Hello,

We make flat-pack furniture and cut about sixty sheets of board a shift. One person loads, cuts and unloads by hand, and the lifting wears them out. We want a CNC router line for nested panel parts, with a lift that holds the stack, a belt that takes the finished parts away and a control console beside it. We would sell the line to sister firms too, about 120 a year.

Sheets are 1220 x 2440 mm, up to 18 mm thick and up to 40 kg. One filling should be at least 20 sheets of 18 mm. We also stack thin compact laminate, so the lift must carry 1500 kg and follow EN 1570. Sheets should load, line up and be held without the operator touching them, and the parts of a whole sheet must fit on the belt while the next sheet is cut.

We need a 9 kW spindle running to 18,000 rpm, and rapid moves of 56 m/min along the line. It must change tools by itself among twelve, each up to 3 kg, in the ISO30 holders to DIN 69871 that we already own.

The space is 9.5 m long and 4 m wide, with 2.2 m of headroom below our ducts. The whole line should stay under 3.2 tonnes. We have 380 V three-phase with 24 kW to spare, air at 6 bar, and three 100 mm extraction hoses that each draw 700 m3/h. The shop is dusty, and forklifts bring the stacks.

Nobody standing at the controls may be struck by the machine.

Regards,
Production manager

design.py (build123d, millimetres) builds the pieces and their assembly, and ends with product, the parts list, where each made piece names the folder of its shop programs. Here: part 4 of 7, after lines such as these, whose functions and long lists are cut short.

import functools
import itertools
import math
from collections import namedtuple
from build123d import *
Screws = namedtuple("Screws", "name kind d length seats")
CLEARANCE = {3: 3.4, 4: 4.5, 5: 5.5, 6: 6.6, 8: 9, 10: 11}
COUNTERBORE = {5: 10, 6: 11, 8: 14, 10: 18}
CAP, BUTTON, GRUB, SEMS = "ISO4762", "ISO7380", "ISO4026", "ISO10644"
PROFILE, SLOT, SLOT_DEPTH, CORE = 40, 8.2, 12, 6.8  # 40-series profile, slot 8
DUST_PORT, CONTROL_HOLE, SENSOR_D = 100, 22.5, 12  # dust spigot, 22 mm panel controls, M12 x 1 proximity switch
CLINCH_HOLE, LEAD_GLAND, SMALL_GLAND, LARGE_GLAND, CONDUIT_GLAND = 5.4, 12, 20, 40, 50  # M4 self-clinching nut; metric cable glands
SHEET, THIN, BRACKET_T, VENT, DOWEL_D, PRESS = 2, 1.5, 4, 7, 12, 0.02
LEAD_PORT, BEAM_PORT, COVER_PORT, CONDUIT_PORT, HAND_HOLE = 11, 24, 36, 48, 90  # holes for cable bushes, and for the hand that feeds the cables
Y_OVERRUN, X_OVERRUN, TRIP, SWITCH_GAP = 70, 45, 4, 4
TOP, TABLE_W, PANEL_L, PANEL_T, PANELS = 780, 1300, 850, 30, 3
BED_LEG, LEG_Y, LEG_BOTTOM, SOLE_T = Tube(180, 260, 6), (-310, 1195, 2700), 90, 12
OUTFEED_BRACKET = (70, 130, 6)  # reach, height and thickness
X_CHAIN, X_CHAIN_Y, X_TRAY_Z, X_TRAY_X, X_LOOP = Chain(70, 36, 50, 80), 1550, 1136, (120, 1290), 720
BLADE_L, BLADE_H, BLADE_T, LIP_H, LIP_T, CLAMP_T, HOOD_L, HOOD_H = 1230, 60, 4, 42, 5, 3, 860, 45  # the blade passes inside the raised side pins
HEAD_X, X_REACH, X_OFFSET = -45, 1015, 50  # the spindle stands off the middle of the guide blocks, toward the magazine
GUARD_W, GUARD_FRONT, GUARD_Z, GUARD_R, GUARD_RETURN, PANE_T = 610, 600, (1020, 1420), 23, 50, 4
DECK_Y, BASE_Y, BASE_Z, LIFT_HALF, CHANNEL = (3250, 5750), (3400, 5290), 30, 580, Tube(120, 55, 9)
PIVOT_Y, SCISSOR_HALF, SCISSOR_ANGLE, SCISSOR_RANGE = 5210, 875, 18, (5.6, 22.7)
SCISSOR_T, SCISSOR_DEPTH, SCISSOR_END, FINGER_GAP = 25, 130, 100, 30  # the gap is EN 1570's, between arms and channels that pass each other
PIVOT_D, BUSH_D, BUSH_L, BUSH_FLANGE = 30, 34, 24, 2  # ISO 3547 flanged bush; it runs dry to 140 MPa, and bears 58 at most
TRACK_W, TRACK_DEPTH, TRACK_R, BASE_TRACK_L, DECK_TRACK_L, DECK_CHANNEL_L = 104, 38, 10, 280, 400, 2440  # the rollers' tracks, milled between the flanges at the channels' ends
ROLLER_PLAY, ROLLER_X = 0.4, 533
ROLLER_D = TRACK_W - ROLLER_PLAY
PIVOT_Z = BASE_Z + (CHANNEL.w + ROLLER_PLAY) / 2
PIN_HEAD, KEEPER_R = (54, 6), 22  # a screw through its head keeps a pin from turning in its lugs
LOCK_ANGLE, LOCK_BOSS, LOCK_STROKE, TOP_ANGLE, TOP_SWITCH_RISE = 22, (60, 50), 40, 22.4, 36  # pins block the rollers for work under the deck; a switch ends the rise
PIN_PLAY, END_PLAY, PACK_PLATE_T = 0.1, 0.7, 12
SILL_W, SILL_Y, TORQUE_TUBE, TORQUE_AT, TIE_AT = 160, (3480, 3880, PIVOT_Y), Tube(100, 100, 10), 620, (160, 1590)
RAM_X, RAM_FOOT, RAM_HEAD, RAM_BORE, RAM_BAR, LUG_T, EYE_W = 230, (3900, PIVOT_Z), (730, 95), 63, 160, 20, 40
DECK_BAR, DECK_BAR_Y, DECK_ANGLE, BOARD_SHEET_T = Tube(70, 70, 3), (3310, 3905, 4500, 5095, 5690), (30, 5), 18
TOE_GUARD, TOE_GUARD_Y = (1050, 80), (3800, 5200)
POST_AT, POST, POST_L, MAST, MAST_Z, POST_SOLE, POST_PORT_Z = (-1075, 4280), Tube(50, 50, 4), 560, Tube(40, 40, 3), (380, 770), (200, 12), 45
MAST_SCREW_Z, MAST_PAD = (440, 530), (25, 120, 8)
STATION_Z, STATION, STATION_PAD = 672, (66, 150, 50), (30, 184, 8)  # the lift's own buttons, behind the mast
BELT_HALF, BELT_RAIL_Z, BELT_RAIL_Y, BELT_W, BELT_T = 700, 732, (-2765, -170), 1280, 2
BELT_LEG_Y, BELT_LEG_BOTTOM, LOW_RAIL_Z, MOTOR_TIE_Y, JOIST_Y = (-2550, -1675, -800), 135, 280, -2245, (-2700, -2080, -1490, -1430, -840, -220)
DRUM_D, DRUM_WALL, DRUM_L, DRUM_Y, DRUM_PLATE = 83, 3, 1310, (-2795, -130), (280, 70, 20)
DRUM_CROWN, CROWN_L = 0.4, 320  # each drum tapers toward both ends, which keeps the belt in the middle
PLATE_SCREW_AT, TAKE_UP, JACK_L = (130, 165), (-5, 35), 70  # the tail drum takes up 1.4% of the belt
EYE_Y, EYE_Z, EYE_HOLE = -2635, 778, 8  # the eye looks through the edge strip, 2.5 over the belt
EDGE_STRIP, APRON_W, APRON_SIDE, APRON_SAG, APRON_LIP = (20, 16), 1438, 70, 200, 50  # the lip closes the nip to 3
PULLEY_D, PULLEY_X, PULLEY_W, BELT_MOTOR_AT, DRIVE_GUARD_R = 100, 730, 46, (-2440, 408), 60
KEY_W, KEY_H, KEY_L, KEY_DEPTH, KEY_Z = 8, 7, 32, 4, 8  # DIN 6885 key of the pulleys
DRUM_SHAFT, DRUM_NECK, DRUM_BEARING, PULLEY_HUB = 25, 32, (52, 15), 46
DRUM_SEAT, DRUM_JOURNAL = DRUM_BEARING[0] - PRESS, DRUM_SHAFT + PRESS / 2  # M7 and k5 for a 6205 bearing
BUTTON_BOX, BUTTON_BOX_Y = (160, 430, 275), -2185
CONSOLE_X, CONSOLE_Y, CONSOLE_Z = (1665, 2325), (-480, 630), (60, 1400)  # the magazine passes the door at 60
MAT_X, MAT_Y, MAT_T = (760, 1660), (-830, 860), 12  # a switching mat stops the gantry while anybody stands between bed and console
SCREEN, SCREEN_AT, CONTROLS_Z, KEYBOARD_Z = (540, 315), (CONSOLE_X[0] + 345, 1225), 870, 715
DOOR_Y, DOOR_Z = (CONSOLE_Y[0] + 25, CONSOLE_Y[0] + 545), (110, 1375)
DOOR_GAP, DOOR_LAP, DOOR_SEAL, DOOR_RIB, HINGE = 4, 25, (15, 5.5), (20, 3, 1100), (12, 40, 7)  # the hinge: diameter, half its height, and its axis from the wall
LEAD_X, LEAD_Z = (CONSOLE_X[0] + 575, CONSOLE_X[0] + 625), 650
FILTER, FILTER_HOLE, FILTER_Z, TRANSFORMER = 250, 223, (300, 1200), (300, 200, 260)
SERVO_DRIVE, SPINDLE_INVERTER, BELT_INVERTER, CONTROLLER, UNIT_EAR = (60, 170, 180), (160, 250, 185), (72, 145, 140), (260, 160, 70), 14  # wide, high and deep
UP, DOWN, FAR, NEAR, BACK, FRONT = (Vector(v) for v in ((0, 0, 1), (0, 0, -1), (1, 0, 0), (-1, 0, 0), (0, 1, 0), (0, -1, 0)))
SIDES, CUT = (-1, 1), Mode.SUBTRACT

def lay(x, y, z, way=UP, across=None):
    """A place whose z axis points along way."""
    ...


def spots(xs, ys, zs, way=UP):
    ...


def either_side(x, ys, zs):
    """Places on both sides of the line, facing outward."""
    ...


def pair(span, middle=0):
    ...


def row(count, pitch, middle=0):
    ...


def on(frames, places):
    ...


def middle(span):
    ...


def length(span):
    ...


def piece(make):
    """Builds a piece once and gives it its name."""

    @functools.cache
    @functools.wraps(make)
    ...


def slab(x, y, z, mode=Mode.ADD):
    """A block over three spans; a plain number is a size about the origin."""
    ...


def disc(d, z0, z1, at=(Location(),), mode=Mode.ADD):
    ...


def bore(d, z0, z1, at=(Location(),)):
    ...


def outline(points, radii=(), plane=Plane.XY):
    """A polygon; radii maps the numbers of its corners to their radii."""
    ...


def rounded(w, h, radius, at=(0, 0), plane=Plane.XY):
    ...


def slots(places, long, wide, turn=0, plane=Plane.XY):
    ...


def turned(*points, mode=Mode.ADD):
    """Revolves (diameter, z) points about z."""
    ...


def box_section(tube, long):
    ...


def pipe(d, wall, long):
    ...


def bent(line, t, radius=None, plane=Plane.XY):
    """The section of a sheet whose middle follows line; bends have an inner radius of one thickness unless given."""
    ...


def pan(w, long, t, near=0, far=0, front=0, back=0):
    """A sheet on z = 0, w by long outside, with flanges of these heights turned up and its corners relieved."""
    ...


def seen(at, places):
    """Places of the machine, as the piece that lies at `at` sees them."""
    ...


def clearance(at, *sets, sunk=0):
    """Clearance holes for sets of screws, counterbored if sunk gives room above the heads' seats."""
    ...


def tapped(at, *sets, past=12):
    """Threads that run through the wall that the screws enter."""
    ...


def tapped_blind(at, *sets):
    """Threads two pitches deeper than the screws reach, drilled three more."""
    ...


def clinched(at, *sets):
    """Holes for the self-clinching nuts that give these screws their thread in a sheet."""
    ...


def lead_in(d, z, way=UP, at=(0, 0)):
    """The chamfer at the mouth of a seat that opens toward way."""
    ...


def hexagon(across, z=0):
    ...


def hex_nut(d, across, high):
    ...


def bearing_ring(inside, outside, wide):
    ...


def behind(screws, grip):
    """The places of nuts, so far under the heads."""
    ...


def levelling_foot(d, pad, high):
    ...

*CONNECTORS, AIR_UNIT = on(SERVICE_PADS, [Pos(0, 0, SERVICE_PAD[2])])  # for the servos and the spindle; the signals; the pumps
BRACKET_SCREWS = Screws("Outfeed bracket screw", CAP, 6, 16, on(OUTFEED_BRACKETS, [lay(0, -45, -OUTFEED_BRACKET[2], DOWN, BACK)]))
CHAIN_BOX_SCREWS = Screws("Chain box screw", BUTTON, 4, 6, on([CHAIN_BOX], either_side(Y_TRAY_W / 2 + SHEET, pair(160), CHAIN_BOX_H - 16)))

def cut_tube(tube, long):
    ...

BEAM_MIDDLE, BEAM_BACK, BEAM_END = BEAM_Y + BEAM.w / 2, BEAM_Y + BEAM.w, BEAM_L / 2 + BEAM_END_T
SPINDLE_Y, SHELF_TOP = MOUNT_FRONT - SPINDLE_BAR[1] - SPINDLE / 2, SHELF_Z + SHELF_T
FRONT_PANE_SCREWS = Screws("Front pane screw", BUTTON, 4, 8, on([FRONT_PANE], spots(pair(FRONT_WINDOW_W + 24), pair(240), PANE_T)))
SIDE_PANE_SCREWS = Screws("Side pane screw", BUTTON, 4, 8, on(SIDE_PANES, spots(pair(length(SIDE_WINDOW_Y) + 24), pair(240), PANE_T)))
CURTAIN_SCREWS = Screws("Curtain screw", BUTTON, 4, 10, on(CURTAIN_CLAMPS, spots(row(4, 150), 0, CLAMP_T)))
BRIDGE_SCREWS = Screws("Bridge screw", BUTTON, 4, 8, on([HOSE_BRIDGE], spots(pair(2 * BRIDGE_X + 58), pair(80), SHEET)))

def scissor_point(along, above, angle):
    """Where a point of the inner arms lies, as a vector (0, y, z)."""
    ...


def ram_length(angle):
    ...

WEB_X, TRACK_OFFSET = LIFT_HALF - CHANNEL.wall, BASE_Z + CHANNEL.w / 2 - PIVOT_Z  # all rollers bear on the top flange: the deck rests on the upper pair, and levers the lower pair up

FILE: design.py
SCISSOR_CENTRE, UPPER_ROLLER = (scissor_point(k * SCISSOR_HALF, 0, SCISSOR_ANGLE) for k in (1, 2))
DECK_PIVOT, LOWER_ROLLER = Vector(0, PIVOT_Y, UPPER_ROLLER.Z), Vector(0, UPPER_ROLLER.Y, PIVOT_Z)
BASE_PIVOT, RAM_EYE = Vector(0, PIVOT_Y, PIVOT_Z), scissor_point(*RAM_HEAD, SCISSOR_ANGLE)
INNER_WAY, OUTER_WAY, RAM_WAY = (UPPER_ROLLER - BASE_PIVOT).normalized(), (LOWER_ROLLER - DECK_PIVOT).normalized(), (RAM_EYE - Vector(0, *RAM_FOOT)).normalized()
INNER = lay(*BASE_PIVOT, NEAR, INNER_WAY)
DECK_BAR_Z, RAM_L = DECK_PIVOT.Z + TRACK_OFFSET + CHANNEL.w / 2, ram_length(SCISSOR_ANGLE)
RAM_TRAVEL = [round(ram_length(angle) - RAM_L, 1) for angle in SCISSOR_RANGE]
OUTER_FACE = LIFT_HALF - CHANNEL.h - FINGER_GAP
OUTER_X, INNER_FACE, INNER_X = (OUTER_FACE - v for v in (SCISSOR_T, SCISSOR_T + FINGER_GAP, 2 * SCISSOR_T + FINGER_GAP))
BASE_FORK, CENTRE_BOSS_L = (INNER_X - END_PLAY, INNER_FACE + BUSH_FLANGE + END_PLAY), FINGER_GAP - BUSH_FLANGE - 0.2


def outward(x, *points):
    return [lay(s * x, p.Y, p.Z, s * FAR) for p in points for s in SIDES]


def keepers_up(x, point, across=BACK):
    """Places for a pair of pins, each with its keeper's hole on top."""
    return [lay(s * x, point.Y, point.Z, s * FAR, s * across) for s in SIDES]


SILLS = spots(0, SILL_Y, 0)
BASE_CHANNELS = [lay(s * LIFT_HALF, middle(BASE_Y), PIVOT_Z + TRACK_OFFSET, -s * BACK, UP) for s in SIDES]
DECK_CHANNELS = [lay(s * LIFT_HALF, middle(DECK_Y), DECK_PIVOT.Z + TRACK_OFFSET, -s * BACK, UP) for s in SIDES]
CENTRE_BOSSES, DECK_BOSSES = outward(INNER_FACE, SCISSOR_CENTRE), outward(WEB_X, DECK_PIVOT)
FOOT_LUGS = [lay(x + dx, RAM_FOOT[0], RAM_FOOT[1], FAR) for x in pair(2 * RAM_X) for dx in (-EYE_W / 2 - 0.5 - LUG_T, EYE_W / 2 + 0.5)]
FOOT_LUGS += [lay(s * x + LUG_T / 2, PIVOT_Y, PIVOT_Z, NEAR, FRONT) for s in SIDES for x in (BASE_FORK[0] - LUG_T / 2, BASE_FORK[1] + LUG_T / 2)]  # forks for the inner arms, 40 kN each
HEAD_LUGS = [Pos(x + dx, 0, 0) * INNER * Pos(*RAM_HEAD, 0) for x in pair(2 * RAM_X) for dx in (-EYE_W / 2 - 0.5, EYE_W / 2 + 0.5 + LUG_T)]
INNER_ARMS = [lay(s * INNER_X, PIVOT_Y, PIVOT_Z, s * FAR, INNER_WAY) for s in SIDES]
OUTER_ARMS = [lay(s * OUTER_X, PIVOT_Y, DECK_PIVOT.Z, s * FAR, OUTER_WAY) for s in SIDES]
TORQUE_BAR, *ARM_TIES = on([INNER], spots([TORQUE_AT, *TIE_AT], 0, -INNER_X))
LONG_STUBS, SHORT_STUBS = outward(INNER_X, UPPER_ROLLER), outward(OUTER_X, LOWER_ROLLER)
LIFT_ROLLERS = outward(ROLLER_X, UPPER_ROLLER, LOWER_ROLLER)
LIFT_BUSHES = outward(INNER_FACE, BASE_PIVOT) + on(CENTRE_BOSSES, [Pos(0, 0, CENTRE_BOSS_L)]) + outward(OUTER_FACE, DECK_PIVOT, SCISSOR_CENTRE)
LIFT_BUSHES += on(LIFT_ROLLERS + outward(INNER_X, SCISSOR_CENTRE), [Rot(180, 0, 0)])
BASE_PINS, DECK_PINS, CENTRE_PINS = keepers_up(BASE_FORK[1] + LUG_T, BASE_PIVOT), keepers_up(LIFT_HALF, DECK_PIVOT), outward(OUTER_FACE + BUSH_FLANGE, SCISSOR_CENTRE)
RAM_GRIP = EYE_W + 1 + 2 * LUG_T
RAM_PINS = keepers_up(RAM_X + RAM_GRIP / 2, Vector(0, *RAM_FOOT)) + keepers_up(RAM_X + RAM_GRIP / 2, RAM_EYE, -INNER_WAY)
BASE_PIN_L, DECK_PIN_L, CENTRE_PIN_L, RAM_PIN_L = (v + END_PLAY for v in (length(BASE_FORK) + 2 * LUG_T, LIFT_HALF - OUTER_X, OUTER_FACE + 2 * BUSH_FLANGE - INNER_X, RAM_GRIP))
PIN_WASHERS = [at * lay(0, 0, -long, DOWN) for pins, long in ((BASE_PINS, BASE_PIN_L), (DECK_PINS, DECK_PIN_L), (CENTRE_PINS, CENTRE_PIN_L), (RAM_PINS, RAM_PIN_L)) for at in pins]
PIN_WASHERS += on(LIFT_ROLLERS, [Pos(0, 0, SCISSOR_T + END_PLAY)])
RAMS = [lay(x, *RAM_FOOT, RAM_WAY) for x in pair(2 * RAM_X)]
LOCK_BOSSES = outward(LIFT_HALF, Vector(0, scissor_point(2 * SCISSOR_HALF, 0, LOCK_ANGLE).Y - (ROLLER_D + PIVOT_D) / 2, PIVOT_Z))
TOP_SWITCH_Y = scissor_point(2 * SCISSOR_HALF, 0, TOP_ANGLE).Y + math.sqrt((ROLLER_D / 2) ** 2 - TOP_SWITCH_RISE**2)
TOP_SWITCH = lay(ROLLER_X + SCISSOR_T + SWITCH_GAP, TOP_SWITCH_Y, PIVOT_Z + TOP_SWITCH_RISE, FAR)  # it sees the far roller's side
TOP_SWITCH_NUT = TOP_SWITCH * Pos(0, 0, LIFT_HALF - TOP_SWITCH.position.X)
PACK_PLATE = lay(-150, SILL_Y[2] + SILL_W / 2 + 200, 0)
POWER_PACK = PACK_PLATE * Pos(0, 50, PACK_PLATE_T)
DECK_BARS = spots(-TABLE_W / 2, DECK_BAR_Y, DECK_BAR_Z + DECK_BAR.h / 2, FAR)
DECK_ANGLES = [lay(s * (TABLE_W / 2 - 4), middle(DECK_Y), DECK_BAR_Z, -s * BACK, -s * FAR) for s in SIDES]
TOE_GUARDS = [lay(s * (TABLE_W / 2 - 4), y, DECK_BAR_Z - 48, s * FAR, s * BACK) for s in SIDES for y in TOE_GUARD_Y]
SHEET_ON_LIFT = lay(0, middle(DECK_Y), DECK_BAR_Z + DECK_BAR.h)  # the board that the stack lies on
SENSOR_POST, POST_BUSH = lay(*POST_AT, POST_SOLE[1]), lay(POST_AT[0] + POST.w / 2, POST_AT[1], POST_PORT_Z, FAR)
SENSOR_MAST = lay(POST_AT[0], POST_AT[1] + (POST.h - MAST.h) / 2 - POST.wall, MAST_Z[0])
SCREW_PAD = lay(POST_AT[0], POST_AT[1] - POST.h / 2, middle(MAST_SCREW_Z), FRONT)
SENSOR_HOOD = SENSOR_MAST * Pos(0, 0, length(MAST_Z))
STACK_EYE = SENSOR_HOOD * Pos(0, 0, 3)
STATION_SEAT = lay(POST_AT[0], SENSOR_MAST.position.Y + MAST.h / 2, STATION_Z, BACK)
LIFT_STATION = STATION_SEAT * Pos(0, 0, STATION_PAD[2])
STATION_CONTROLS = on([LIFT_STATION], spots(0, row(3, 46), STATION[2]))  # stop, raise, lower

PIN_END_SCREWS = Screws("Pin end screw", BUTTON, 8, 20, on(PIN_WASHERS, [Pos(0, 0, BRACKET_T)]))
KEEPER_SCREWS = Screws("Keeper screw", CAP, 5, 12, on(BASE_PINS + DECK_PINS + RAM_PINS, [Pos(0, KEEPER_R, PIN_HEAD[1])]))
STATION_SCREWS = Screws("Station screw", CAP, 5, 10, on([LIFT_STATION], spots(0, pair(STATION[1] + 18), 4)))
PACK_SCREWS = Screws("Power pack screw", CAP, 8, 16, on([POWER_PACK], spots(pair(400, 80), pair(240), 6)))
TOE_SCREWS = Screws("Toe guard screw", BUTTON, 5, 8, on(TOE_GUARDS, spots(row(3, 450), 30, SHEET)))
MAST_SCREWS = Screws("Mast screw", CAP, 8, 16, spots(POST_AT[0], SENSOR_MAST.position.Y - MAST.h / 2 - 16, MAST_SCREW_Z, FRONT))
EYE_SCREWS = Screws("Eye screw", CAP, 3, 8, on([STACK_EYE], spots(pair(56), 0, 4)))


@piece
def make_lift_sill():
    with BuildPart() as part:
        slab(2 * LIFT_HALF + 20, SILL_W, (0, BASE_Z))
        bore(14, 0, BASE_Z, spots(pair(700), 0, 0))  # for floor anchors
    return part.part


def lift_channel(long, track, places):
    """A channel with a track at the end that lies toward the bed in each of its places."""
    slab(CHANNEL.w, (0, CHANNEL.h), long)
    slab(CHANNEL.w - 2 * CHANNEL.wall, (CHANNEL.wall, CHANNEL.h), long, CUT)
    for at in places:
        extrude(rounded(TRACK_W, 2 * track, TRACK_R, (0, track_end(at) * long / 2), Plane.XZ.offset(-CHANNEL.h)), TRACK_DEPTH, mode=CUT)


def track_end(at):
    return round(Plane(at).z_dir.dot(FRONT))


@piece
def make_base_channel():
    with BuildPart() as part:
        lift_channel(length(BASE_Y), BASE_TRACK_L, BASE_CHANNELS)
        bore(PIVOT_D + 1, -20, 1, seen(BASE_CHANNELS[0], LOCK_BOSSES) + seen(BASE_CHANNELS[1], LOCK_BOSSES))  # one piece serves both sides
        bore(SENSOR_D, 0, 50, seen(BASE_CHANNELS[1], [TOP_SWITCH]))
    return part.part


def deck_channel(at):
    with BuildPart() as part:
        lift_channel(DECK_CHANNEL_L, DECK_TRACK_L, [at])
        bore(PIVOT_D + 1, -20, 1, seen(at, DECK_PINS))
        tapped(at, KEEPER_SCREWS)
    return part.part


@piece
def make_near_deck_channel():
    return deck_channel(DECK_CHANNELS[0])


@piece
def make_far_deck_channel():
    return deck_channel(DECK_CHANNELS[1])


@piece
def make_deck_boss():
    long = WEB_X - OUTER_FACE - BUSH_FLANGE - END_PLAY
    with BuildPart() as part:
        turned((PIVOT_D + 1, 0), (60, 0), (60, 1 - long), (58, -long), (PIVOT_D + 1, -long), (PIVOT_D, 0.5 - long), (PIVOT_D, -0.5))
    return part.part


@piece
def make_centre_boss():
    long = CENTRE_BOSS_L
    with BuildPart() as part:
        turned((BUSH_D, 0), (64, 0), (64, long - 1), (62, long), (BUSH_D + 1, long), (BUSH_D, long - 0.5))
    return part.part


@piece
def make_lock_boss():
    d, long = LOCK_BOSS
    with BuildPart() as part:
        turned((PIVOT_D, 0), (d, 0), (d, long - 1), (d - 2, long), (PIVOT_D + 2, long), (PIVOT_D, long - 1))
    return part.part


@piece
def make_lock_pin():
    d, tip, head = PIVOT_D - 3 * PIN_PLAY, -CHANNEL.wall, LOCK_BOSS[1] + LOCK_STROKE
    with BuildPart() as part:
        turned((0, tip), (d - 4, tip), (d, tip + 2), (d, head), (45, head), (45, head + 10), (41, head + 12), (0, head + 12))  # drawn out, as the lift works
    return part.part


@piece
def make_foot_lug():
    drop = RAM_FOOT[1] - BASE_Z
    with BuildPart() as part:
        extrude(outline([(-72, -drop), (36, -drop), (36, 36), (-22, 36)], {2: 28, 3: 28}), LUG_T)
        bore(PIVOT_D, 0, LUG_T)
        bore(KEEPER_SCREWS.d, 0, LUG_T, [Pos(0, KEEPER_R)])
    return part.part


@piece
def make_head_lug():
    face, top = TORQUE_AT - RAM_HEAD[0] + TORQUE_TUBE.w / 2, TORQUE_TUBE.h / 2 - RAM_HEAD[1]
    with BuildPart() as part:
        extrude(outline([(face, top - 85), (face + 15, top - 85), (38, -20), (38, 38), (-40, 38), (face - 85, top + 15), (face - 85, top), (face, top)], {2: 25, 3: 28, 4: 30}), LUG_T)
        bore(PIVOT_D, 0, LUG_T)
        bore(KEEPER_SCREWS.d, 0, LUG_T, [Pos(0, KEEPER_R)])
    return part.part


@piece
def make_scissor_arm():
    end = SCISSOR_END / 2
    with BuildPart() as part:
        edge = [(0, end), (SCISSOR_HALF - 250, SCISSOR_DEPTH / 2), (SCISSOR_HALF + 250, SCISSOR_DEPTH / 2), (2 * SCISSOR_HALF, end)]
        extrude(outline(edge + [(x, -y) for x, y in edge[::-1]]), SCISSOR_T)
        disc(SCISSOR_END, 0, SCISSOR_T, spots((0, 2 * SCISSOR_HALF), 0, 0))
        bore(BUSH_D, 0, SCISSOR_T, spots((0, SCISSOR_HALF), 0, 0))
        bore(PIVOT_D + 0.5, 0, SCISSOR_T, spots(2 * SCISSOR_HALF, 0, 0))
    return part.part


@piece
def make_torque_tube():
    return cut_tube(TORQUE_TUBE, 2 * INNER_X)


@piece
def make_arm_tie():
    with BuildPart() as part:
        pipe(60, 4, 2 * INNER_X)
    return part.part


def roller_stub(at, face):
    shoulder, end = ROLLER_X - BUSH_FLANGE - 0.2 - face, ROLLER_X + SCISSOR_T + END_PLAY - face
    with BuildPart() as part:
        turned((0, 0), (PIVOT_D - 2, 0), (PIVOT_D, 1), (PIVOT_D, SCISSOR_T), (48, SCISSOR_T), (48, shoulder), (PIVOT_D - PIN_PLAY, shoulder), (PIVOT_D - PIN_PLAY, end - 1), (PIVOT_D - 2, end), (0, end))
        tapped_blind(at, PIN_END_SCREWS)
    return part.part


@piece
def make_long_stub():
    return roller_stub(LONG_STUBS[0], INNER_X)


@piece
def make_short_stub():
    return roller_stub(SHORT_STUBS[0], OUTER_X)


@piece
def make_lift_roller():
    t = SCISSOR_T
    with BuildPart() as part:
        turned((BUSH_D + 1, 0), (ROLLER_D - 2, 0), (ROLLER_D, 1), (ROLLER_D, t - 1), (ROLLER_D - 2, t), (BUSH_D, t), (BUSH_D, 0.5))
    return part.part


@piece
def make_lift_bush():
    with BuildPart() as part:
        turned((PIVOT_D + 1, BUSH_FLANGE), (42, BUSH_FLANGE), (42, 0), (BUSH_D + 0.04, 0), (BUSH_D + 0.04, 1.2 - BUSH_L), (BUSH_D - 1, -BUSH_L), (PIVOT_D, -BUSH_L), (PIVOT_D, BUSH_FLANGE - 0.5))
    return part.part


def pivot_pin(at, long, head=PIN_HEAD[0]):
    d, high = PIVOT_D - PIN_PLAY, PIN_HEAD[1]
    with BuildPart() as part:
        turned((0, -long), (d - 2, -long), (d, 1 - long), (d, 0), (head, 0), (head, high - 0.5), (head - 1, high), (0, high))
        tapped_blind(at, PIN_END_SCREWS)
        clearance(at, KEEPER_SCREWS)
    return part.part


@piece
def make_base_pin():
    return pivot_pin(BASE_PINS[0], BASE_PIN_L)


@piece
def make_deck_pin():
    return pivot_pin(DECK_PINS[0], DECK_PIN_L)


@piece
def make_centre_pin():
    return pivot_pin(CENTRE_PINS[0], CENTRE_PIN_L, 38)  # it floats: both arms are bushed


@piece
def make_ram_pin():
    return pivot_pin(RAM_PINS[0], RAM_PIN_L)


@piece
def make_pin_washer():
    return bearing_ring(CLEARANCE[8], 44, BRACKET_T)


def ram_eye(z):
    disc(60, -EYE_W / 2, EYE_W / 2, [lay(0, 0, z, FAR)])
    bore(PIVOT_D, -EYE_W, EYE_W, [lay(0, 0, z, FAR)])


@piece
def make_ram_barrel():
    with BuildPart() as part:
        slab(EYE_W, 44, (0, 80))
        disc(RAM_BORE + 13, 80, 420)
        ram_eye(0)
        bore(RAM_BORE, 110, 360)
        bore(40.1, 360, 420)
    return part.part


@piece
def make_ram_rod():
    low = 112 - RAM_TRAVEL[0]
    with BuildPart() as part:
        turned((0, low), (RAM_BORE - 0.1, low), (RAM_BORE - 0.1, low + 85), (40, low + 85), (40, RAM_L - 60), (36, RAM_L - 56), (36, RAM_L - 20), (0, RAM_L - 20))
        ram_eye(RAM_L)
    return part.part


@piece
def make_pack_plate():
    with BuildPart() as part:
        slab(680, 400, (0, PACK_PLATE_T))
        tapped(PACK_PLATE, PACK_SCREWS, EARTH_SCREWS)
    return part.part


@piece
def make_power_pack():
    shaft = [lay(0, 0, 140, FAR)]
    with BuildPart() as part:
        slab(pair(440, 80), 270, (0, 6))
        slab((-30, 50), 150, (0, 220))  # pump and valve block
        extrude(rounded(210, 230, 25, (0, 121), Plane.YZ.offset(50)), 280)  # tank
        disc(175, -300, -30, shaft)  # motor
        slab((-200, -100), 100, (200, 270))
        clearance(POWER_PACK, PACK_SCREWS)
    return part.part


@piece
def make_deck_bar():
    return cut_tube(DECK_BAR, TABLE_W)


@piece
def make_deck_angle():
    leg, t = DECK_ANGLE
    with BuildPart() as part:
        slab((0, leg), (0, t), length(DECK_Y))
        slab((0, t), (0, leg), length(DECK_Y))
        tapped(DECK_ANGLES[0], TOE_SCREWS)
    return part.part


@piece
def make_toe_guard():
    with BuildPart() as part:
        extrude(rounded(*TOE_GUARD, 4), SHEET)
        clearance(TOE_GUARDS[2], TOE_SCREWS)
    return part.part


@piece
def make_chipboard_sheet():
    with BuildPart() as part:
        slab(TABLE_W, length(DECK_Y), (0, BOARD_SHEET_T))
    return part.part


@piece
def make_post_sole():
    with BuildPart() as part:
        extrude(rounded(POST_SOLE[0], POST_SOLE[0], 10), -POST_SOLE[1])
        bore(14, -POST_SOLE[1], 0, [Location(), *spots(pair(160), pair(160), 0)])
    return part.part


@piece
def make_sensor_post():
    with BuildPart() as part:
        box_section(POST, POST_L)
        clearance(SENSOR_POST, MAST_SCREWS)
        bore(LEAD_PORT, -POST.wall, 0, seen(SENSOR_POST, [POST_BUSH]))
    return part.part


@piece
def make_screw_pad():
    with BuildPart() as part:
        slab(*MAST_PAD[:2], (0, MAST_PAD[2]))
        tapped(SCREW_PAD, MAST_SCREWS)
    return part.part


@piece
def make_sensor_mast():
    return cut_tube(MAST, length(MAST_Z))


@piece
def make_station_pad():
    with BuildPart() as part:
        slab(*STATION_PAD[:2], (0, STATION_PAD[2]))
        tapped(STATION_SEAT, STATION_SCREWS)
    return part.part


@piece
def make_lift_station():
    with BuildPart() as part:
        slab(*STATION_PAD[:2], (0, 4))
        extrude(rounded(*STATION[:2], 8), STATION[2])
        bore(22, -16, 0, seen(LIFT_STATION, STATION_CONTROLS))
        bore(19, -42, 0, seen(LIFT_STATION, STATION_CONTROLS))
        clearance(LIFT_STATION, STATION_SCREWS)
    return part.part


@piece
def make_sensor_hood():
    with BuildPart() as part:
        pan(84, 80, 3, front=75, back=75)
        bore(14, 0, 3)
        tapped(SENSOR_HOOD, EYE_SCREWS)
    return part.part

@piece
def make_stack_eye():
    with BuildPart() as part:
        slab(68, 24, (0, 4))
        slab(42, 24, (0, 60))
        disc(16, 0, 23, spots(0, 0, 40, FAR))
        clearance(STACK_EYE, EYE_SCREWS)
    return part.part


# ---------------------------------------------------------------- Outfeed belt
BELT_RAIL_X, BELT_INSIDE, LOW_RAIL_X = BELT_HALF - PROFILE / 2, BELT_HALF - PROFILE, BELT_HALF - 1.5 * PROFILE
BELT_RAIL_TOP, LOW_RAIL_TOP, APRON_Y = BELT_RAIL_Z + PROFILE, LOW_RAIL_Z + PROFILE / 2, DRUM_Y[0] - 55
LOW_RAIL_Y, LOW_TIE_Y = (BELT_LEG_Y[0] - PROFILE, BELT_LEG_Y[2] + PROFILE), (BELT_LEG_Y[0] - PROFILE / 2, BELT_LEG_Y[1] - PROFILE / 2, BELT_LEG_Y[2] - PROFILE / 2)

NEAR_BELT_RAIL, FAR_BELT_RAIL = spots(pair(2 * BELT_RAIL_X), BELT_RAIL_Y[0], BELT_RAIL_Z, BACK)
BELT_LEGS = [lay(s * BELT_RAIL_X, y, BELT_LEG_BOTTOM, UP, s * FAR) for s in SIDES for y in BELT_LEG_Y]
BELT_SOLES = on(BELT_LEGS, [Pos(0, 0, -SOLE_T)])
BELT_FEET, BELT_FOOT_NUTS = spots(pair(2 * BELT_RAIL_X), BELT_LEG_Y, 0), on(BELT_SOLES, [lay(0, 0, 0, DOWN, BACK)])
LOW_RAILS = [lay(s * LOW_RAIL_X, LOW_RAIL_Y[0], LOW_RAIL_Z, BACK, s * FAR) for s in SIDES]
LOW_TIES = spots(PROFILE / 2 - LOW_RAIL_X, [*LOW_TIE_Y, MOTOR_TIE_Y], LOW_RAIL_Z, FAR)
JOISTS = spots(-BELT_INSIDE, JOIST_Y, BELT_RAIL_TOP - PROFILE / 2, FAR)
SLIDER_BEDS = spots(0, [middle(JOIST_Y[0:3:2]), middle(JOIST_Y[3::2])], BELT_RAIL_TOP)
SLIDER_L = JOIST_Y[2] - JOIST_Y[0] + PROFILE
DRUMS = spots(0, DRUM_Y, BELT_RAIL_Z, FAR)
DRUM_ENDS = [lay(s * DRUM_L / 2, y, BELT_RAIL_Z, s * FAR) for y in DRUM_Y for s in SIDES]
DRUM_PLATES = [lay(s * BELT_HALF, y, BELT_RAIL_Z, s * FAR, way) for y, way in zip(DRUM_Y, (BACK, FRONT)) for s in SIDES]
TENSIONERS = on(DRUM_PLATES[2:], [Pos(DRUM_PLATE[0] - 55 + 15, 0, 0)])
EDGE_STRIPS = [lay(s * (BELT_INSIDE + EDGE_STRIP[0] / 2), middle(BELT_RAIL_Y), BELT_RAIL_TOP, UP, s * FAR) for s in SIDES]
APRON = lay(0, APRON_Y - SHEET, TOP, BACK, NEAR)
MOTOR_TRAY = lay(BELT_INSIDE - 160, BELT_MOTOR_AT[0], LOW_RAIL_TOP)
BELT_MOTOR = lay(BELT_INSIDE - 10, *BELT_MOTOR_AT, FAR)
PULLEYS = [lay(PULLEY_X, *BELT_MOTOR_AT, FAR), lay(PULLEY_X, DRUM_Y[0], BELT_RAIL_Z, FAR)]
PULLEY_SPAN = PULLEYS[0].position - PULLEYS[1].position
BELT_DRIVE = lay(*PULLEYS[1].position, FAR, PULLEY_SPAN.normalized())
GUARD_LID = BELT_DRIVE * Pos(0, 0, PULLEY_W + 6)
GUARD_BACK = BELT_DRIVE * Pos(0, 0, BELT_HALF + DRUM_PLATE[2] - PULLEY_X)
GUARD_POSTS = [lay(GUARD_BACK.position.X + SHEET, y, z, FAR) for y, z in ((DRUM_Y[0] + 58, BELT_RAIL_Z - 22), (BELT_LEG_Y[0] - 35, 530))]
GUARD_DEPTH, GUARD_SPACER = GUARD_LID.position.X - GUARD_POSTS[0].position.X, GUARD_POSTS[1] * Pos(0, 0, -SHEET - DRUM_PLATE[2])
DRUM_KEY, KEY_TOP = PULLEYS[1] * Pos(0, 0, KEY_Z), DRUM_SHAFT / 2 - KEY_DEPTH + KEY_H
BOX = lay(-BELT_HALF + 12 + BUTTON_BOX[0], BUTTON_BOX_Y, LOW_RAIL_TOP + BUTTON_BOX[2] / 2, NEAR, FRONT)
BOX_LID = BOX * lay(0, 0, BUTTON_BOX[0] + SHEET, DOWN, NEAR)
BOX_CONTROLS = on([BOX], spots((-80, -35, 40, 155), 10, BUTTON_BOX[0] + SHEET))
BOX_GLAND = BOX * lay(-30, 60, 0, DOWN)
OUTFEED_EYE = lay(BELT_RAIL_X + 14, EYE_Y, BELT_RAIL_TOP)
EYE_BEAM = lay(BELT_RAIL_X + 5, EYE_Y, EYE_Z, NEAR)

LEG_SCREWS = Screws("Belt leg screw", CAP, 8, 90, on(BELT_LEGS, spots(0, pair(PROFILE), BELT_RAIL_TOP - SLOT_DEPTH - BELT_LEG_BOTTOM)))
SOLE_SCREWS = Screws("Sole screw", CAP, 8, 30, on(BELT_SOLES, spots(0, pair(PROFILE), 0, DOWN)))
TIE_SCREWS = Screws("Low tie screw", CAP, 8, 90, either_side(BELT_HALF - SLOT_DEPTH, LOW_TIE_Y, LOW_RAIL_Z))
MOTOR_TIE_SCREWS = Screws("Motor tie screw", CAP, 8, 50, either_side(BELT_INSIDE - SLOT_DEPTH, MOTOR_TIE_Y, LOW_RAIL_Z))
JOIST_SCREWS = Screws("Joist screw", CAP, 8, 45, either_side(BELT_HALF - SLOT_DEPTH, JOIST_Y, BELT_RAIL_TOP - PROFILE / 2))
SLIDER_SCREWS = Screws("Slider screw", BUTTON, 5, 10, spots(pair(BELT_W + 18), [JOIST_Y[k] + 15 for k in (0, 2, 3, 5)], BELT_RAIL_TOP + THIN))
DRUM_PLATE_SCREWS = Screws("Drum plate screw", SEMS, 6, 30, on(DRUM_PLATES, spots(PLATE_SCREW_AT, pair(PROFILE), DRUM_PLATE[2])))
TENSIONER_SCREWS = Screws("Tensioner screw", CAP, 6, 30, on(TENSIONERS, spots(0, pair(PROFILE), DRUM_PLATE[2])))
JACK_SCREWS = Screws("Jack screw", CAP, 8, JACK_L, on(TENSIONERS, spots(JACK_L - 15, 0, DRUM_PLATE[2] / 2, FAR)))
STRIP_SCREWS = Screws("Edge strip screw", BUTTON, 5, 25, on(EDGE_STRIPS, spots(-5, row(4, 760), EDGE_STRIP[1])))
APRON_SCREWS = Screws("Apron screw", BUTTON, 6, 12, spots(pair(2 * BELT_HALF + DRUM_PLATE[2]), APRON_Y - SHEET, pair(28, BELT_RAIL_Z), FRONT))
MOTOR_TRAY_SCREWS = Screws("Motor tray screw", CAP, 6, 16, [at for y in (LOW_TIE_Y[0], MOTOR_TIE_Y) for at in spots((380, 590), y, LOW_RAIL_TOP + 8)])
BELT_MOTOR_SCREWS = Screws("Belt motor screw", CAP, 8, 20, spots((500, 595), pair(176, BELT_MOTOR_AT[0]), LOW_RAIL_TOP + 20))
PULLEY_SCREWS = Screws("Pulley screw", GRUB, 6, 6, on(PULLEYS, spots(-KEY_TOP - 6, 0, -4, NEAR)))
DRIVE_GUARD_SCREWS = Screws("Drive guard screw", BUTTON, 5, 10, on(GUARD_POSTS, [Pos(0, 0, GUARD_DEPTH + SHEET)]))
BOX_SCREWS = Screws("Box screw", CAP, 6, 12, [lay(-LOW_RAIL_X, y, LOW_RAIL_TOP + SHEET, UP, BACK) for y in pair(300, BUTTON_BOX_Y)])
BOX_LID_SCREWS = Screws("Box lid screw", BUTTON, 4, 6, on([BOX], either_side(BUTTON_BOX[1] / 2 + SHEET, pair(180), BUTTON_BOX[0] - 12)))
OUTFEED_EYE_SCREWS = Screws("Outfeed eye screw", CAP, 4, 10, on([OUTFEED_EYE], spots(0, pair(44), 4)))
SLOT_NUTS = behind(DRUM_PLATE_SCREWS, DRUM_PLATE[2]) + behind(TENSIONER_SCREWS, DRUM_PLATE[2]) + behind(MOTOR_TRAY_SCREWS, 8) + behind(BOX_SCREWS, SHEET) + behind(BRACKET_SCREWS, OUTFEED_BRACKET[2])


def profile_section(cells):
    """A 40 x 40 or 40 x 80 slotted profile."""
    half, lip = PROFILE / 2, SLOT / 2
    tee = [(half + 1, lip), (half - 4, lip), (half - 4, 10), (half - 6, 10), (half - SLOT_DEPTH, 6.6)]
    mouths = [Pos(0, y) * Rot(0, 0, a) for y in row(cells, PROFILE) for a in (0, 180)] + [Pos(0, s * (cells - 1) * half) * Rot(0, 0, 90 * s) for s in SIDES]
    slot = outline(tee + [(x, -y) for x, y in tee[::-1]])
    with BuildSketch() as sketch:
        Rectangle(PROFILE, cells * PROFILE)
        chamfer(sketch.vertices(), 1.5)
        with Locations(*mouths):
            add(slot, mode=CUT)
        with Locations(*[(0, y) for y in row(cells, PROFILE)]):
            Circle(CORE / 2, mode=CUT)
        if cells == 2:
            Rectangle(PROFILE - 6, 14, mode=CUT)
    return sketch.sketch


def head_ways(seats):
    """Openings in a slot's lips, for the heads of screws that bear on its floor."""
    bore(COUNTERBORE[8], SLOT_DEPTH - 5, SLOT_DEPTH + 1, seats)


def profile_bar(cells, long, at, sunk=(), passed=(), threaded=(), blind=(), cored=()):
    with BuildPart() as part:
        extrude(profile_section(cells), long)
        clearance(at, *sunk, *passed)
        for screws in sunk:
            head_ways(seen(at, screws.seats))
        tapped(at, *threaded)
        tapped_blind(at, *blind)
        tapped(at, *cored, past=3)
    return part.part


def belt_rail(at):
    return profile_bar(2, length(BELT_RAIL_Y), at, [LEG_SCREWS, JOIST_SCREWS], (), [STRIP_SCREWS], [OUTFEED_EYE_SCREWS])


@piece
def make_near_belt_rail():
    return belt_rail(NEAR_BELT_RAIL)


@piece
def make_far_belt_rail():
    return belt_rail(FAR_BELT_RAIL)


@piece
def make_belt_leg():
    seats = spots(PROFILE / 2 - SLOT_DEPTH, pair(PROFILE), LOW_RAIL_Z - BELT_LEG_BOTTOM, FAR)
    with BuildPart() as part:
        extrude(profile_section(2), BELT_RAIL_Z - PROFILE - BELT_LEG_BOTTOM)
        bore(CLEARANCE[8], -PROFILE, 0.5, seats)
        head_ways(seats)
        tapped(BELT_LEGS[3], LEG_SCREWS, SOLE_SCREWS, past=3)
        bore(5, -PROFILE, 1, seen(BELT_LEGS[3], [GUARD_SPACER]))
    return part.part


@piece
def make_low_rail():
    return profile_bar(1, length(LOW_RAIL_Y), LOW_RAILS[0], [MOTOR_TIE_SCREWS], [TIE_SCREWS])


@piece
def make_slot_nut():
    right = [(SLOT / 2 - 0.2, 1), (SLOT / 2 - 0.2, 4), (9, 4), (9, 6), (7, SLOT_DEPTH - 2)]
    with BuildPart() as part:
        extrude(outline(right + [(-y, z) for y, z in right[::-1]], plane=Plane.YZ), 10, both=True)
        bore(6, 0, SLOT_DEPTH)
    return part.part


@piece
def make_low_tie():
    return profile_bar(1, 2 * LOW_RAIL_X - PROFILE, LOW_TIES[0], cored=[TIE_SCREWS])


@piece
def make_belt_joist():
    return profile_bar(1, 2 * BELT_INSIDE, JOISTS[0], threaded=[SLIDER_SCREWS], cored=[JOIST_SCREWS])


@piece
def make_belt_sole():
    with BuildPart() as part:
        extrude(rounded(PROFILE, 2 * PROFILE, 2), SOLE_T)
        bore(12, 0, SOLE_T)
        clearance(BELT_SOLES[0], SOLE_SCREWS)
    return part.part


@piece
def make_belt_foot():
    return levelling_foot(12, 80, 150)


@piece
def make_belt_foot_nut():
    return hex_nut(12, 18, 10.8)


@piece
def make_slider_bed():
    with BuildPart() as part:
        slab(2 * BELT_INSIDE - 2, SLIDER_L, (0, THIN))
        clearance(SLIDER_BEDS[0], SLIDER_SCREWS)
    return part.part


@piece
def make_drum():
    half = [(DRUM_D - 2 * DRUM_WALL, DRUM_L / 2), (DRUM_D - 2 * DRUM_CROWN, DRUM_L / 2), (DRUM_D, DRUM_L / 2 - CROWN_L)]
    with BuildPart() as part:
        turned(*half, *[(d, -z) for d, z in half[::-1]])
    return part.part


def parallel_key(z, mode=Mode.ADD):
    """A key, or its seat, in the -x side of a shaft."""
    extrude(slots([(0, z)], KEY_L, KEY_W, 90, Plane.YZ.offset(-KEY_TOP)), KEY_H, mode=mode)


@piece
def make_drum_key():
    with BuildPart() as part:
        parallel_key(0)
    return part.part


def drum_end(tip, keyed):
    plug, shoulder = DRUM_D - 2 * DRUM_WALL - 0.3, BELT_HALF - DRUM_L / 2
    with BuildPart() as part:
        turned((0, -16), (plug - 2, -16), (plug, -15), (plug, 0), (DRUM_NECK + 8, 0), (DRUM_NECK, 12), (DRUM_NECK, shoulder), (DRUM_JOURNAL, shoulder), (DRUM_JOURNAL, tip - 1), (DRUM_SHAFT - 2, tip), (0, tip))
        if keyed:
            parallel_key(tip - PULLEY_W + KEY_Z, CUT)
    return part.part


@piece
def make_drum_end():
    return drum_end(BELT_HALF + 18 - DRUM_L / 2, False)


@piece
def make_drive_end():
    return drum_end(PULLEY_X + PULLEY_W - DRUM_L / 2, True)


@piece
def make_drum_plate():
    long, high, t = DRUM_PLATE
    with BuildPart() as part:
        slab((-55, long - 55), high, (0, t))
        bore(DRUM_SEAT, 0, DRUM_BEARING[1])
        lead_in(DRUM_SEAT, 0, DOWN)
        bore(44, 0, t)
        extrude(slots([(middle(PLATE_SCREW_AT) + middle(TAKE_UP), y) for y in pair(PROFILE)], length(PLATE_SCREW_AT) + length(TAKE_UP) + CLEARANCE[8], CLEARANCE[8]), t, mode=CUT)
        tapped_blind(DRUM_PLATES[1], APRON_SCREWS)
        bore(5, -t - SHEET, 0, seen(DRUM_PLATES[1], GUARD_POSTS[:1]))
    return part.part


@piece
def make_drum_outer_ring():
    return bearing_ring(33.7, *DRUM_BEARING)


@piece
def make_drum_inner_ring():
    return bearing_ring(DRUM_SHAFT, 33.6, DRUM_BEARING[1])


@piece
def make_tensioner():
    with BuildPart() as part:
        slab(24, DRUM_PLATE[1], (0, DRUM_PLATE[2]))
        clearance(TENSIONERS[0], TENSIONER_SCREWS)
        tapped(TENSIONERS[0], JACK_SCREWS)
    return part.part


def endless_belt(span, inside, thick, z0, z1):
    with BuildPart() as part:
        with BuildSketch(Plane.XY.offset(z0)):
            with Locations((span / 2, 0)):
                SlotCenterToCenter(span, inside + 2 * thick)
                SlotCenterToCenter(span, inside, mode=CUT)
        extrude(amount=z1 - z0)
    return part.part


@piece
def make_conveyor_belt():
    return endless_belt(length(DRUM_Y), DRUM_D + 0.1, BELT_T, -BELT_W / 2, BELT_W / 2)


@piece
def make_edge_strip():
    with BuildPart() as part:
        slab(EDGE_STRIP[0], length(BELT_RAIL_Y), (0, EDGE_STRIP[1]))
        bore(CLEARANCE[6], -EDGE_STRIP[1], 0, seen(EDGE_STRIPS[0], STRIP_SCREWS.seats))  # a size up, for the length of the strip
        bore(EYE_HOLE, 0, 2 * PROFILE, seen(EDGE_STRIPS[1], [EYE_BEAM]))
    return part.part


@piece
def make_apron():
    half, t = APRON_W / 2, SHEET
    with BuildPart() as part:
        with BuildSketch():
            with BuildLine():
                Polyline((-half, -APRON_SIDE), (-half, -2 * t), (half, -2 * t), (half, -APRON_SIDE))
                ThreePointArc((half, -APRON_SIDE), (0, -APRON_SAG), (-half, -APRON_SIDE))
            make_face()
        extrude(amount=t)
        extrude(bent([(-20, t / 2), (-t / 2, t / 2), (-t / 2, APRON_LIP)], t, plane=Plane.YZ), half, both=True)
        clearance(APRON, APRON_SCREWS)
    return part.part


@piece
def make_motor_tray():
    with BuildPart() as part:
        extrude(rounded(316, MOTOR_TIE_Y - LOW_TIE_Y[0] + PROFILE - 4, 8, (0, middle((LOW_TIE_Y[0], MOTOR_TIE_Y)) - BELT_MOTOR_AT[0])), 8)
        clearance(MOTOR_TRAY, MOTOR_TRAY_SCREWS)
        tapped(MOTOR_TRAY, BELT_MOTOR_SCREWS, EARTH_SCREWS)
    return part.part


@piece
def make_belt_gearmotor():
    foot = LOW_RAIL_TOP + 8 - BELT_MOTOR_AT[1]
    with BuildPart() as part:
        slab(200, (foot, foot + 12), (-170, -40))
        slab(110, (foot, 0), (-170, -40))
        turned((0, 0), (70, 0), (70, -30), (140, -40), (140, -170), (156, -172), (156, -300), (130, -330), (0, -330))
        bore(DRUM_SHAFT + 0.1, -40, 0)
        bore(50, -100, -40)
        clearance(BELT_MOTOR, BELT_MOTOR_SCREWS)
    return part.part


@piece
def make_gearmotor_shaft():
    tip = PULLEY_X + PULLEY_W - BELT_MOTOR.position.X
    with BuildPart() as part:
        turned((0, -99.9), (49.8, -99.9), (49.8, -40.1), (DRUM_SHAFT, -40.1), (DRUM_SHAFT, tip - 1), (DRUM_SHAFT - 2, tip), (0, tip))
        parallel_key(tip - PULLEY_W + KEY_Z)  # supplied fitted
    return part.part


@piece
def make_pulley():
    with BuildPart() as part:
        turned((DRUM_SHAFT, -9), (PULLEY_HUB, -9), (PULLEY_HUB, 0), (PULLEY_D + 8, 0), (PULLEY_D + 8, 2), (PULLEY_D, 2), (PULLEY_D, PULLEY_W - 2), (PULLEY_D + 8, PULLEY_W - 2), (PULLEY_D + 8, PULLEY_W), (DRUM_SHAFT, PULLEY_W))
        slab((-KEY_TOP - 0.3, 0), KEY_W, (-9, PULLEY_W), CUT)
        bore(6, -6, 3, seen(PULLEYS[0], PULLEY_SCREWS.seats[:1]))
    return part.part


@piece
def make_drive_belt():
    return endless_belt(PULLEY_SPAN.length, PULLEY_D + 0.1, 3, 3, PULLEY_W - 3)


def guard_plate(hubs=()):
    with BuildPart() as part:
        extrude(slots([(PULLEY_SPAN.length / 2, 0)], PULLEY_SPAN.length + 2 * DRIVE_GUARD_R + 4, 2 * DRIVE_GUARD_R + 4), SHEET)
        clearance(GUARD_LID, DRIVE_GUARD_SCREWS)
        if hubs:
            bore(PULLEY_HUB + 6, -PULLEY_W, 0, hubs)
    return part.part


@piece
def make_drive_guard_lid():
    return guard_plate()


@piece
def make_drive_guard_back():
    return guard_plate(seen(GUARD_BACK, PULLEYS))


@piece
def make_drive_guard_band():
    with BuildPart() as part:
        add(endless_belt(PULLEY_SPAN.length, 2 * (DRIVE_GUARD_R - SHEET), SHEET, 0.5 - GUARD_DEPTH, 0))
        slab(pair(2, PULLEY_SPAN.length / 2), (-DRIVE_GUARD_R - 1, 0), (-GUARD_DEPTH, 0), CUT)
    return part.part


def hex_spacer(long):
    with BuildPart() as part:
        extrude(hexagon(10), long)
        disc(5, -8, 0)
        bore(5, long - 12, long)
    return part.part


@piece
def make_guard_post():
    return hex_spacer(GUARD_DEPTH)


@piece
def make_guard_spacer():
    return hex_spacer(DRUM_PLATE[2])


@piece
def make_button_box():
    deep, long, high = BUTTON_BOX
    with BuildPart() as part:
        pan(long, high, SHEET, deep - SHEET, deep - SHEET, deep, deep)
        clearance(BOX, BOX_SCREWS)
        clinched(BOX, BOX_LID_SCREWS)
        bore(SMALL_GLAND + 0.5, -5, 1, seen(BOX, [BOX_GLAND]))
    return part.part


@piece
def make_button_box_lid():
    with BuildPart() as part:
        pan(BUTTON_BOX[1] + 2 * SHEET, BUTTON_BOX[2], SHEET, 24, 24)
        clearance(BOX_LID, BOX_LID_SCREWS)
        bore(CONTROL_HOLE, -5, 1, seen(BOX_LID, BOX_CONTROLS))
    return part.part


@piece
def make_outfeed_eye():
    with BuildPart() as part:
        slab(18, 56, (0, 4))
        slab(18, 32, (0, 34))
        disc(EYE_HOLE - 1, 0, 2, seen(OUTFEED_EYE, [EYE_BEAM]))  # lens
        clearance(OUTFEED_EYE, OUTFEED_EYE_SCREWS)
    return part.part


# ---------------------------------------------------------------- Console
CONSOLE = lay(middle(CONSOLE_X), middle(CONSOLE_Y), CONSOLE_Z[0])
MAINS_GLAND, FLOOR_GLANDS = CONSOLE * Pos(0, 350, 0), on([CONSOLE], spots(row(4, 45), 0, 0))  # the three leads of the outfeed, and that of the mat
CONDUIT_GLANDS = spots(row(3, -80, CONSOLE_X[0] + 170), CONSOLE_Y[1], 260, BACK)  # one conduit to each of the bed's connectors
PENDANT_GLAND, KEYBOARD_GLAND = spots(LEAD_X, CONSOLE_Y[0] + SHEET, LEAD_Z, BACK)
CONSOLE_W, CONSOLE_D, CONSOLE_H = length(CONSOLE_X), length(CONSOLE_Y), length(CONSOLE_Z) - SHEET
CONSOLE_FLOOR_T = 6
CONSOLE_FEET = spots(pair(CONSOLE_W - 100, middle(CONSOLE_X)), pair(CONSOLE_D - 100, middle(CONSOLE_Y)), 0)
CONSOLE_FOOT_NUTS = on(CONSOLE_FEET, [lay(0, 0, CONSOLE_Z[0] - CONSOLE_FLOOR_T, DOWN)])
SMALL_GLAND_NUTS = on([BOX_GLAND, PENDANT_GLAND], [lay(0, 0, -SHEET, DOWN)]) + on(FLOOR_GLANDS, [lay(0, 0, -CONSOLE_FLOOR_T, DOWN)])
MAINS_GLAND_NUT, CONDUIT_GLAND_NUTS = MAINS_GLAND * lay(0, 0, -CONSOLE_FLOOR_T, DOWN), on(CONDUIT_GLANDS, [lay(0, 0, -SHEET, DOWN)])
DOOR = lay(CONSOLE_X[0] - DOOR_GAP, middle(DOOR_Y), middle(DOOR_Z), NEAR, FRONT)
DOOR_HANDLE = DOOR * Pos(-215, -180, SHEET)
DOOR_CAM = DOOR_HANDLE * lay(0, 0, -DOOR_GAP - 2 * SHEET, DOWN, NEAR)
DOOR_RIBS = on([DOOR], spots(pair(280, -DOOR_RIB[0] / 2), 0, 0, BACK))
HINGES = [lay(CONSOLE_X[0] - HINGE[2], DOOR_Y[0] - HINGE[2], z, UP, BACK) for z in pair(900, middle(DOOR_Z))]
FILTER_FAN, OUTLET_FILTER = spots(CONSOLE_X[1], middle(CONSOLE_Y) + 250, FILTER_Z, FAR)
SERVO_TRANSFORMER, MAT = CONSOLE * Pos(-110, -330, 0), lay(middle(MAT_X), middle(MAT_Y), 0)
ISOLATOR = lay(CONSOLE_X[0] + 165, CONSOLE_Y[0], CONTROLS_Z + 110, FRONT)  # outside the fence
PANEL_PC = lay(SCREEN_AT[0], CONSOLE_Y[0], SCREEN_AT[1], FRONT)
CONSOLE_CONTROLS = spots(row(3, 90, middle(CONSOLE_X)), CONSOLE_Y[0], CONTROLS_Z, FRONT) + [lay(CONSOLE_X[1] - 105, CONSOLE_Y[0], CONTROLS_Z + 48, FRONT)]
CONTROL_NUTS = on(BOX_CONTROLS + CONSOLE_CONTROLS, [lay(0, 0, -SHEET, DOWN)])
PENDANT = lay(CONSOLE_X[0] + 65, CONSOLE_Y[0], 960, FRONT)
KEYBOARD_TRAY = lay(middle(CONSOLE_X), CONSOLE_Y[0] - 60, KEYBOARD_Z)
KEYBOARD = KEYBOARD_TRAY * Pos(0, -2, SHEET)
TERMINALS, SUPPLY, BREAKERS = (lay(CONSOLE_X[1] - SHEET, middle(DOOR_Y), z, NEAR, FRONT) for z in (480, 870, 1070))
on_back_wall = lambda ys, z: [lay(CONSOLE_X[1] - SHEET, y, z, NEAR, FRONT) for y in ys]
SERVO_DRIVES, INVERTERS, (CNC,) = on_back_wall(row(5, 75, 280), 925), on_back_wall((190, 370), 620), on_back_wall([-270], 1270)  # the drives hang in the fan's draught
WALL_UNITS = [*[(at, SERVO_DRIVE) for at in SERVO_DRIVES], *zip(INVERTERS, (SPINDLE_INVERTER, BELT_INVERTER)), (CNC, CONTROLLER)]

CAM_SCREW = Screws("Door cam screw", BUTTON, 5, 12, [DOOR_CAM * Pos(0, 0, BRACKET_T)])
FILTER_SCREWS = Screws("Filter screw", BUTTON, 4, 12, on([FILTER_FAN, OUTLET_FILTER], spots(pair(FILTER - 14), pair(FILTER - 14), 6)))
TRANSFORMER_SCREWS = Screws("Transformer screw", CAP, 8, 12, on([SERVO_TRANSFORMER], spots(pair(TRANSFORMER[0] - 24), pair(TRANSFORMER[1] - 24), 4)))
HANDLE_SCREWS = Screws("Handle screw", BUTTON, 4, 10, on([DOOR_HANDLE], spots(0, pair(110), 6)))
ISOLATOR_SCREWS = Screws("Isolator screw", BUTTON, 4, 10, on([ISOLATOR], spots(pair(70), pair(60), 6)))
SCREEN_SCREWS = Screws("Screen screw", BUTTON, 4, 12, on([PANEL_PC], spots(pair(SCREEN[0] - 20), pair(SCREEN[1] - 20), 6)))
KEYBOARD_SCREWS = Screws("Keyboard tray screw", BUTTON, 4, 8, spots(row(3, 260, middle(CONSOLE_X)), CONSOLE_Y[0] - SHEET, KEYBOARD_Z + 42, FRONT))
TERMINAL_SCREWS = Screws("Terminal screw", BUTTON, 4, 8, on([TERMINALS, SUPPLY, BREAKERS], spots(pair(340), 0, 4)))
UNIT_SCREWS = Screws("Drive unit screw", BUTTON, 4, 8, [seat for at, (w, h, _) in WALL_UNITS for seat in on([at], spots(pair(w - 24) if w > 100 else 0, pair(h + UNIT_EAR), 4))])

# Every screw into 2 mm sheet has a self-clinching nut; each set is listed with the thickness that it clamps.
CLINCHED = [(CHAIN_BOX_SCREWS, SHEET), (FRONT_PANE_SCREWS, PANE_T), (SIDE_PANE_SCREWS, PANE_T), (CURTAIN_SCREWS, CLAMP_T + SHEET), (BRIDGE_SCREWS, SHEET), (BOX_LID_SCREWS, SHEET),
            (ISOLATOR_SCREWS, 6), (SCREEN_SCREWS, 6), (KEYBOARD_SCREWS, SHEET), (TERMINAL_SCREWS, 4), (UNIT_SCREWS, 4), (FILTER_SCREWS, 6), (HANDLE_SCREWS, 6)]
CLINCH_NUTS = [(screws.name, at) for screws, clamped in CLINCHED for at in behind(screws, clamped + SHEET)]

# Earth points, masked before painting, one for each wire: bed, gantry, carriage, lift, outfeed, console, gantry again, door; and the two of the main earth
EARTH_STUD = DOOR * lay(0, -500, SHEET, DOWN)
EARTH_LUGS = [CONNECTORS[0] * Pos(84, 0, 0) * Rot(0, 0, -90), lay(-20, BEAM_BACK, 1200, BACK), lay(HEAD_X - 110, X_CHAIN_Y - 26, SHELF_TOP), POWER_PACK * Pos(-290, -130, 0),
              MOTOR_TRAY * Pos(-130, 110, 8), CONSOLE * Pos(100, 290, 0), lay(-20, BEAM_BACK, 1216, BACK), EARTH_STUD * Pos(0, 0, SHEET)]
EARTH_SCREWS = Screws("Earth screw", CAP, 6, 8, on(EARTH_LUGS[:-1], [Pos(0, 0, 1)]))
MAIN_LUGS = on([CONSOLE], spots(100, (400, 350), 0))
MAIN_EARTH_SCREWS = Screws("Main earth screw", CAP, 8, 10, on(MAIN_LUGS, [Pos(0, 0, 2)]))


def console_wall(turn):
    """Two of the four walls, folded from one sheet."""
    x, y = turn * (CONSOLE_W - SHEET) / 2, turn * (CONSOLE_D - SHEET) / 2
    extrude(bent([(x, -y + turn * SHEET / 2), (x, y), (-x + turn * SHEET / 2, y)], SHEET, 4), CONSOLE_H)


@piece
def make_console_front():
    with BuildPart() as part:
        console_wall(-1)
        extrude(rounded(length(DOOR_Y) - 2 * DOOR_LAP, length(DOOR_Z) - 2 * DOOR_LAP, 10, plane=Plane(CONSOLE.inverse() * DOOR)), -DOOR_GAP - 5, mode=CUT)
        extrude(rounded(SCREEN[0] - 40, SCREEN[1] - 40, 4, plane=Plane(CONSOLE.inverse() * PANEL_PC)), -5, mode=CUT)
        bore(CONTROL_HOLE, -5, 1, seen(CONSOLE, [*CONSOLE_CONTROLS, ISOLATOR]))
        bore(SMALL_GLAND + 0.5, -5, 1, seen(CONSOLE, [PENDANT_GLAND]))
        bore(LEAD_GLAND + 0.5, -5, 1, seen(CONSOLE, [KEYBOARD_GLAND]))
        clinched(CONSOLE, ISOLATOR_SCREWS, SCREEN_SCREWS, KEYBOARD_SCREWS)
    return part.part


@piece
def make_console_back():
    with BuildPart() as part:
        console_wall(1)
        for at in seen(CONSOLE, [FILTER_FAN, OUTLET_FILTER]):
            extrude(rounded(FILTER_HOLE, FILTER_HOLE, 3, plane=Plane(at)), -5, mode=CUT)
        bore(CONDUIT_GLAND + 0.5, -5, 1, seen(CONSOLE, CONDUIT_GLANDS))
        clinched(CONSOLE, TERMINAL_SCREWS, UNIT_SCREWS, FILTER_SCREWS)
    return part.part


@piece
def make_console_roof():
    with BuildPart() as part:
        extrude(rounded(CONSOLE_W, CONSOLE_D, 6), SHEET)
    return part.part


@piece
def make_console_floor():
    with BuildPart() as part:
        extrude(rounded(CONSOLE_W, CONSOLE_D, 6), -CONSOLE_FLOOR_T)
        bore(12, 0, 200, seen(CONSOLE, CONSOLE_FEET))
        bore(LARGE_GLAND + 0.5, -CONSOLE_FLOOR_T, 0, seen(CONSOLE, [MAINS_GLAND]))
        bore(SMALL_GLAND + 0.5, -CONSOLE_FLOOR_T, 0, seen(CONSOLE, FLOOR_GLANDS))
        tapped(CONSOLE, EARTH_SCREWS, MAIN_EARTH_SCREWS, TRANSFORMER_SCREWS)
    return part.part


@piece
def make_console_door():
    with BuildPart() as part:
        extrude(rounded(length(DOOR_Y), length(DOOR_Z), 5), SHEET)
        bore(14, -SHEET, 0, seen(DOOR, [DOOR_HANDLE]))
        clinched(DOOR, HANDLE_SCREWS)
        bore(6, 0, SHEET, seen(DOOR, [EARTH_STUD]))
    return part.part


@piece
def make_door_rib():
    leg, t, long = DOOR_RIB
    with BuildPart() as part:
        slab((0, leg), (0, t), long)
        slab((0, t), (0, leg), long)
    return part.part


@piece
def make_door_seal():
    wide, thick = DOOR_SEAL
    with BuildPart() as part:
        extrude(rounded(length(DOOR_Y) - 10, length(DOOR_Z) - 10, 20), -thick)
        extrude(rounded(length(DOOR_Y) - 10 - 2 * wide, length(DOOR_Z) - 10 - 2 * wide, 5), -thick, mode=CUT)
    return part.part


@piece
def make_hinge_leaf():
    d, half, off = HINGE
    with BuildPart() as part:
        disc(d, -half, 0)
        slab((-9, 5), (-off, 0), (-half, 0))
        slab((-9, -3), (-off, d), 2 * half)  # stops the door at 90 degrees
        bore(d + 0.4, 0, half)
        disc(d / 2, 0, half - 10)
    return part.part


@piece
def make_hinge_wing():
    d, half, off = HINGE
    with BuildPart() as part:
        disc(d, 0, half)
        slab((0, 25), (DOOR_GAP + SHEET - off, 3), (0, half))
        bore(d / 2 + 0.1, 0, half - 9)
    return part.part


@piece
def make_door_handle():
    with BuildPart() as part:
        extrude(rounded(26, 135, 8), 6)
        bore(12.1, 0, 6)
        clearance(DOOR_HANDLE, HANDLE_SCREWS)
    return part.part


@piece
def make_door_latch():
    seat = -DOOR_GAP - 2 * SHEET
    with BuildPart() as part:
        extrude(rounded(18, 80, 6, plane=Plane.XY.offset(6.1)), 10)
        disc(12, seat, 7)
        slab(8, 8, (seat, seat - BRACKET_T + 0.2))
        tapped(DOOR_HANDLE, CAM_SCREW, past=2)
    return part.part
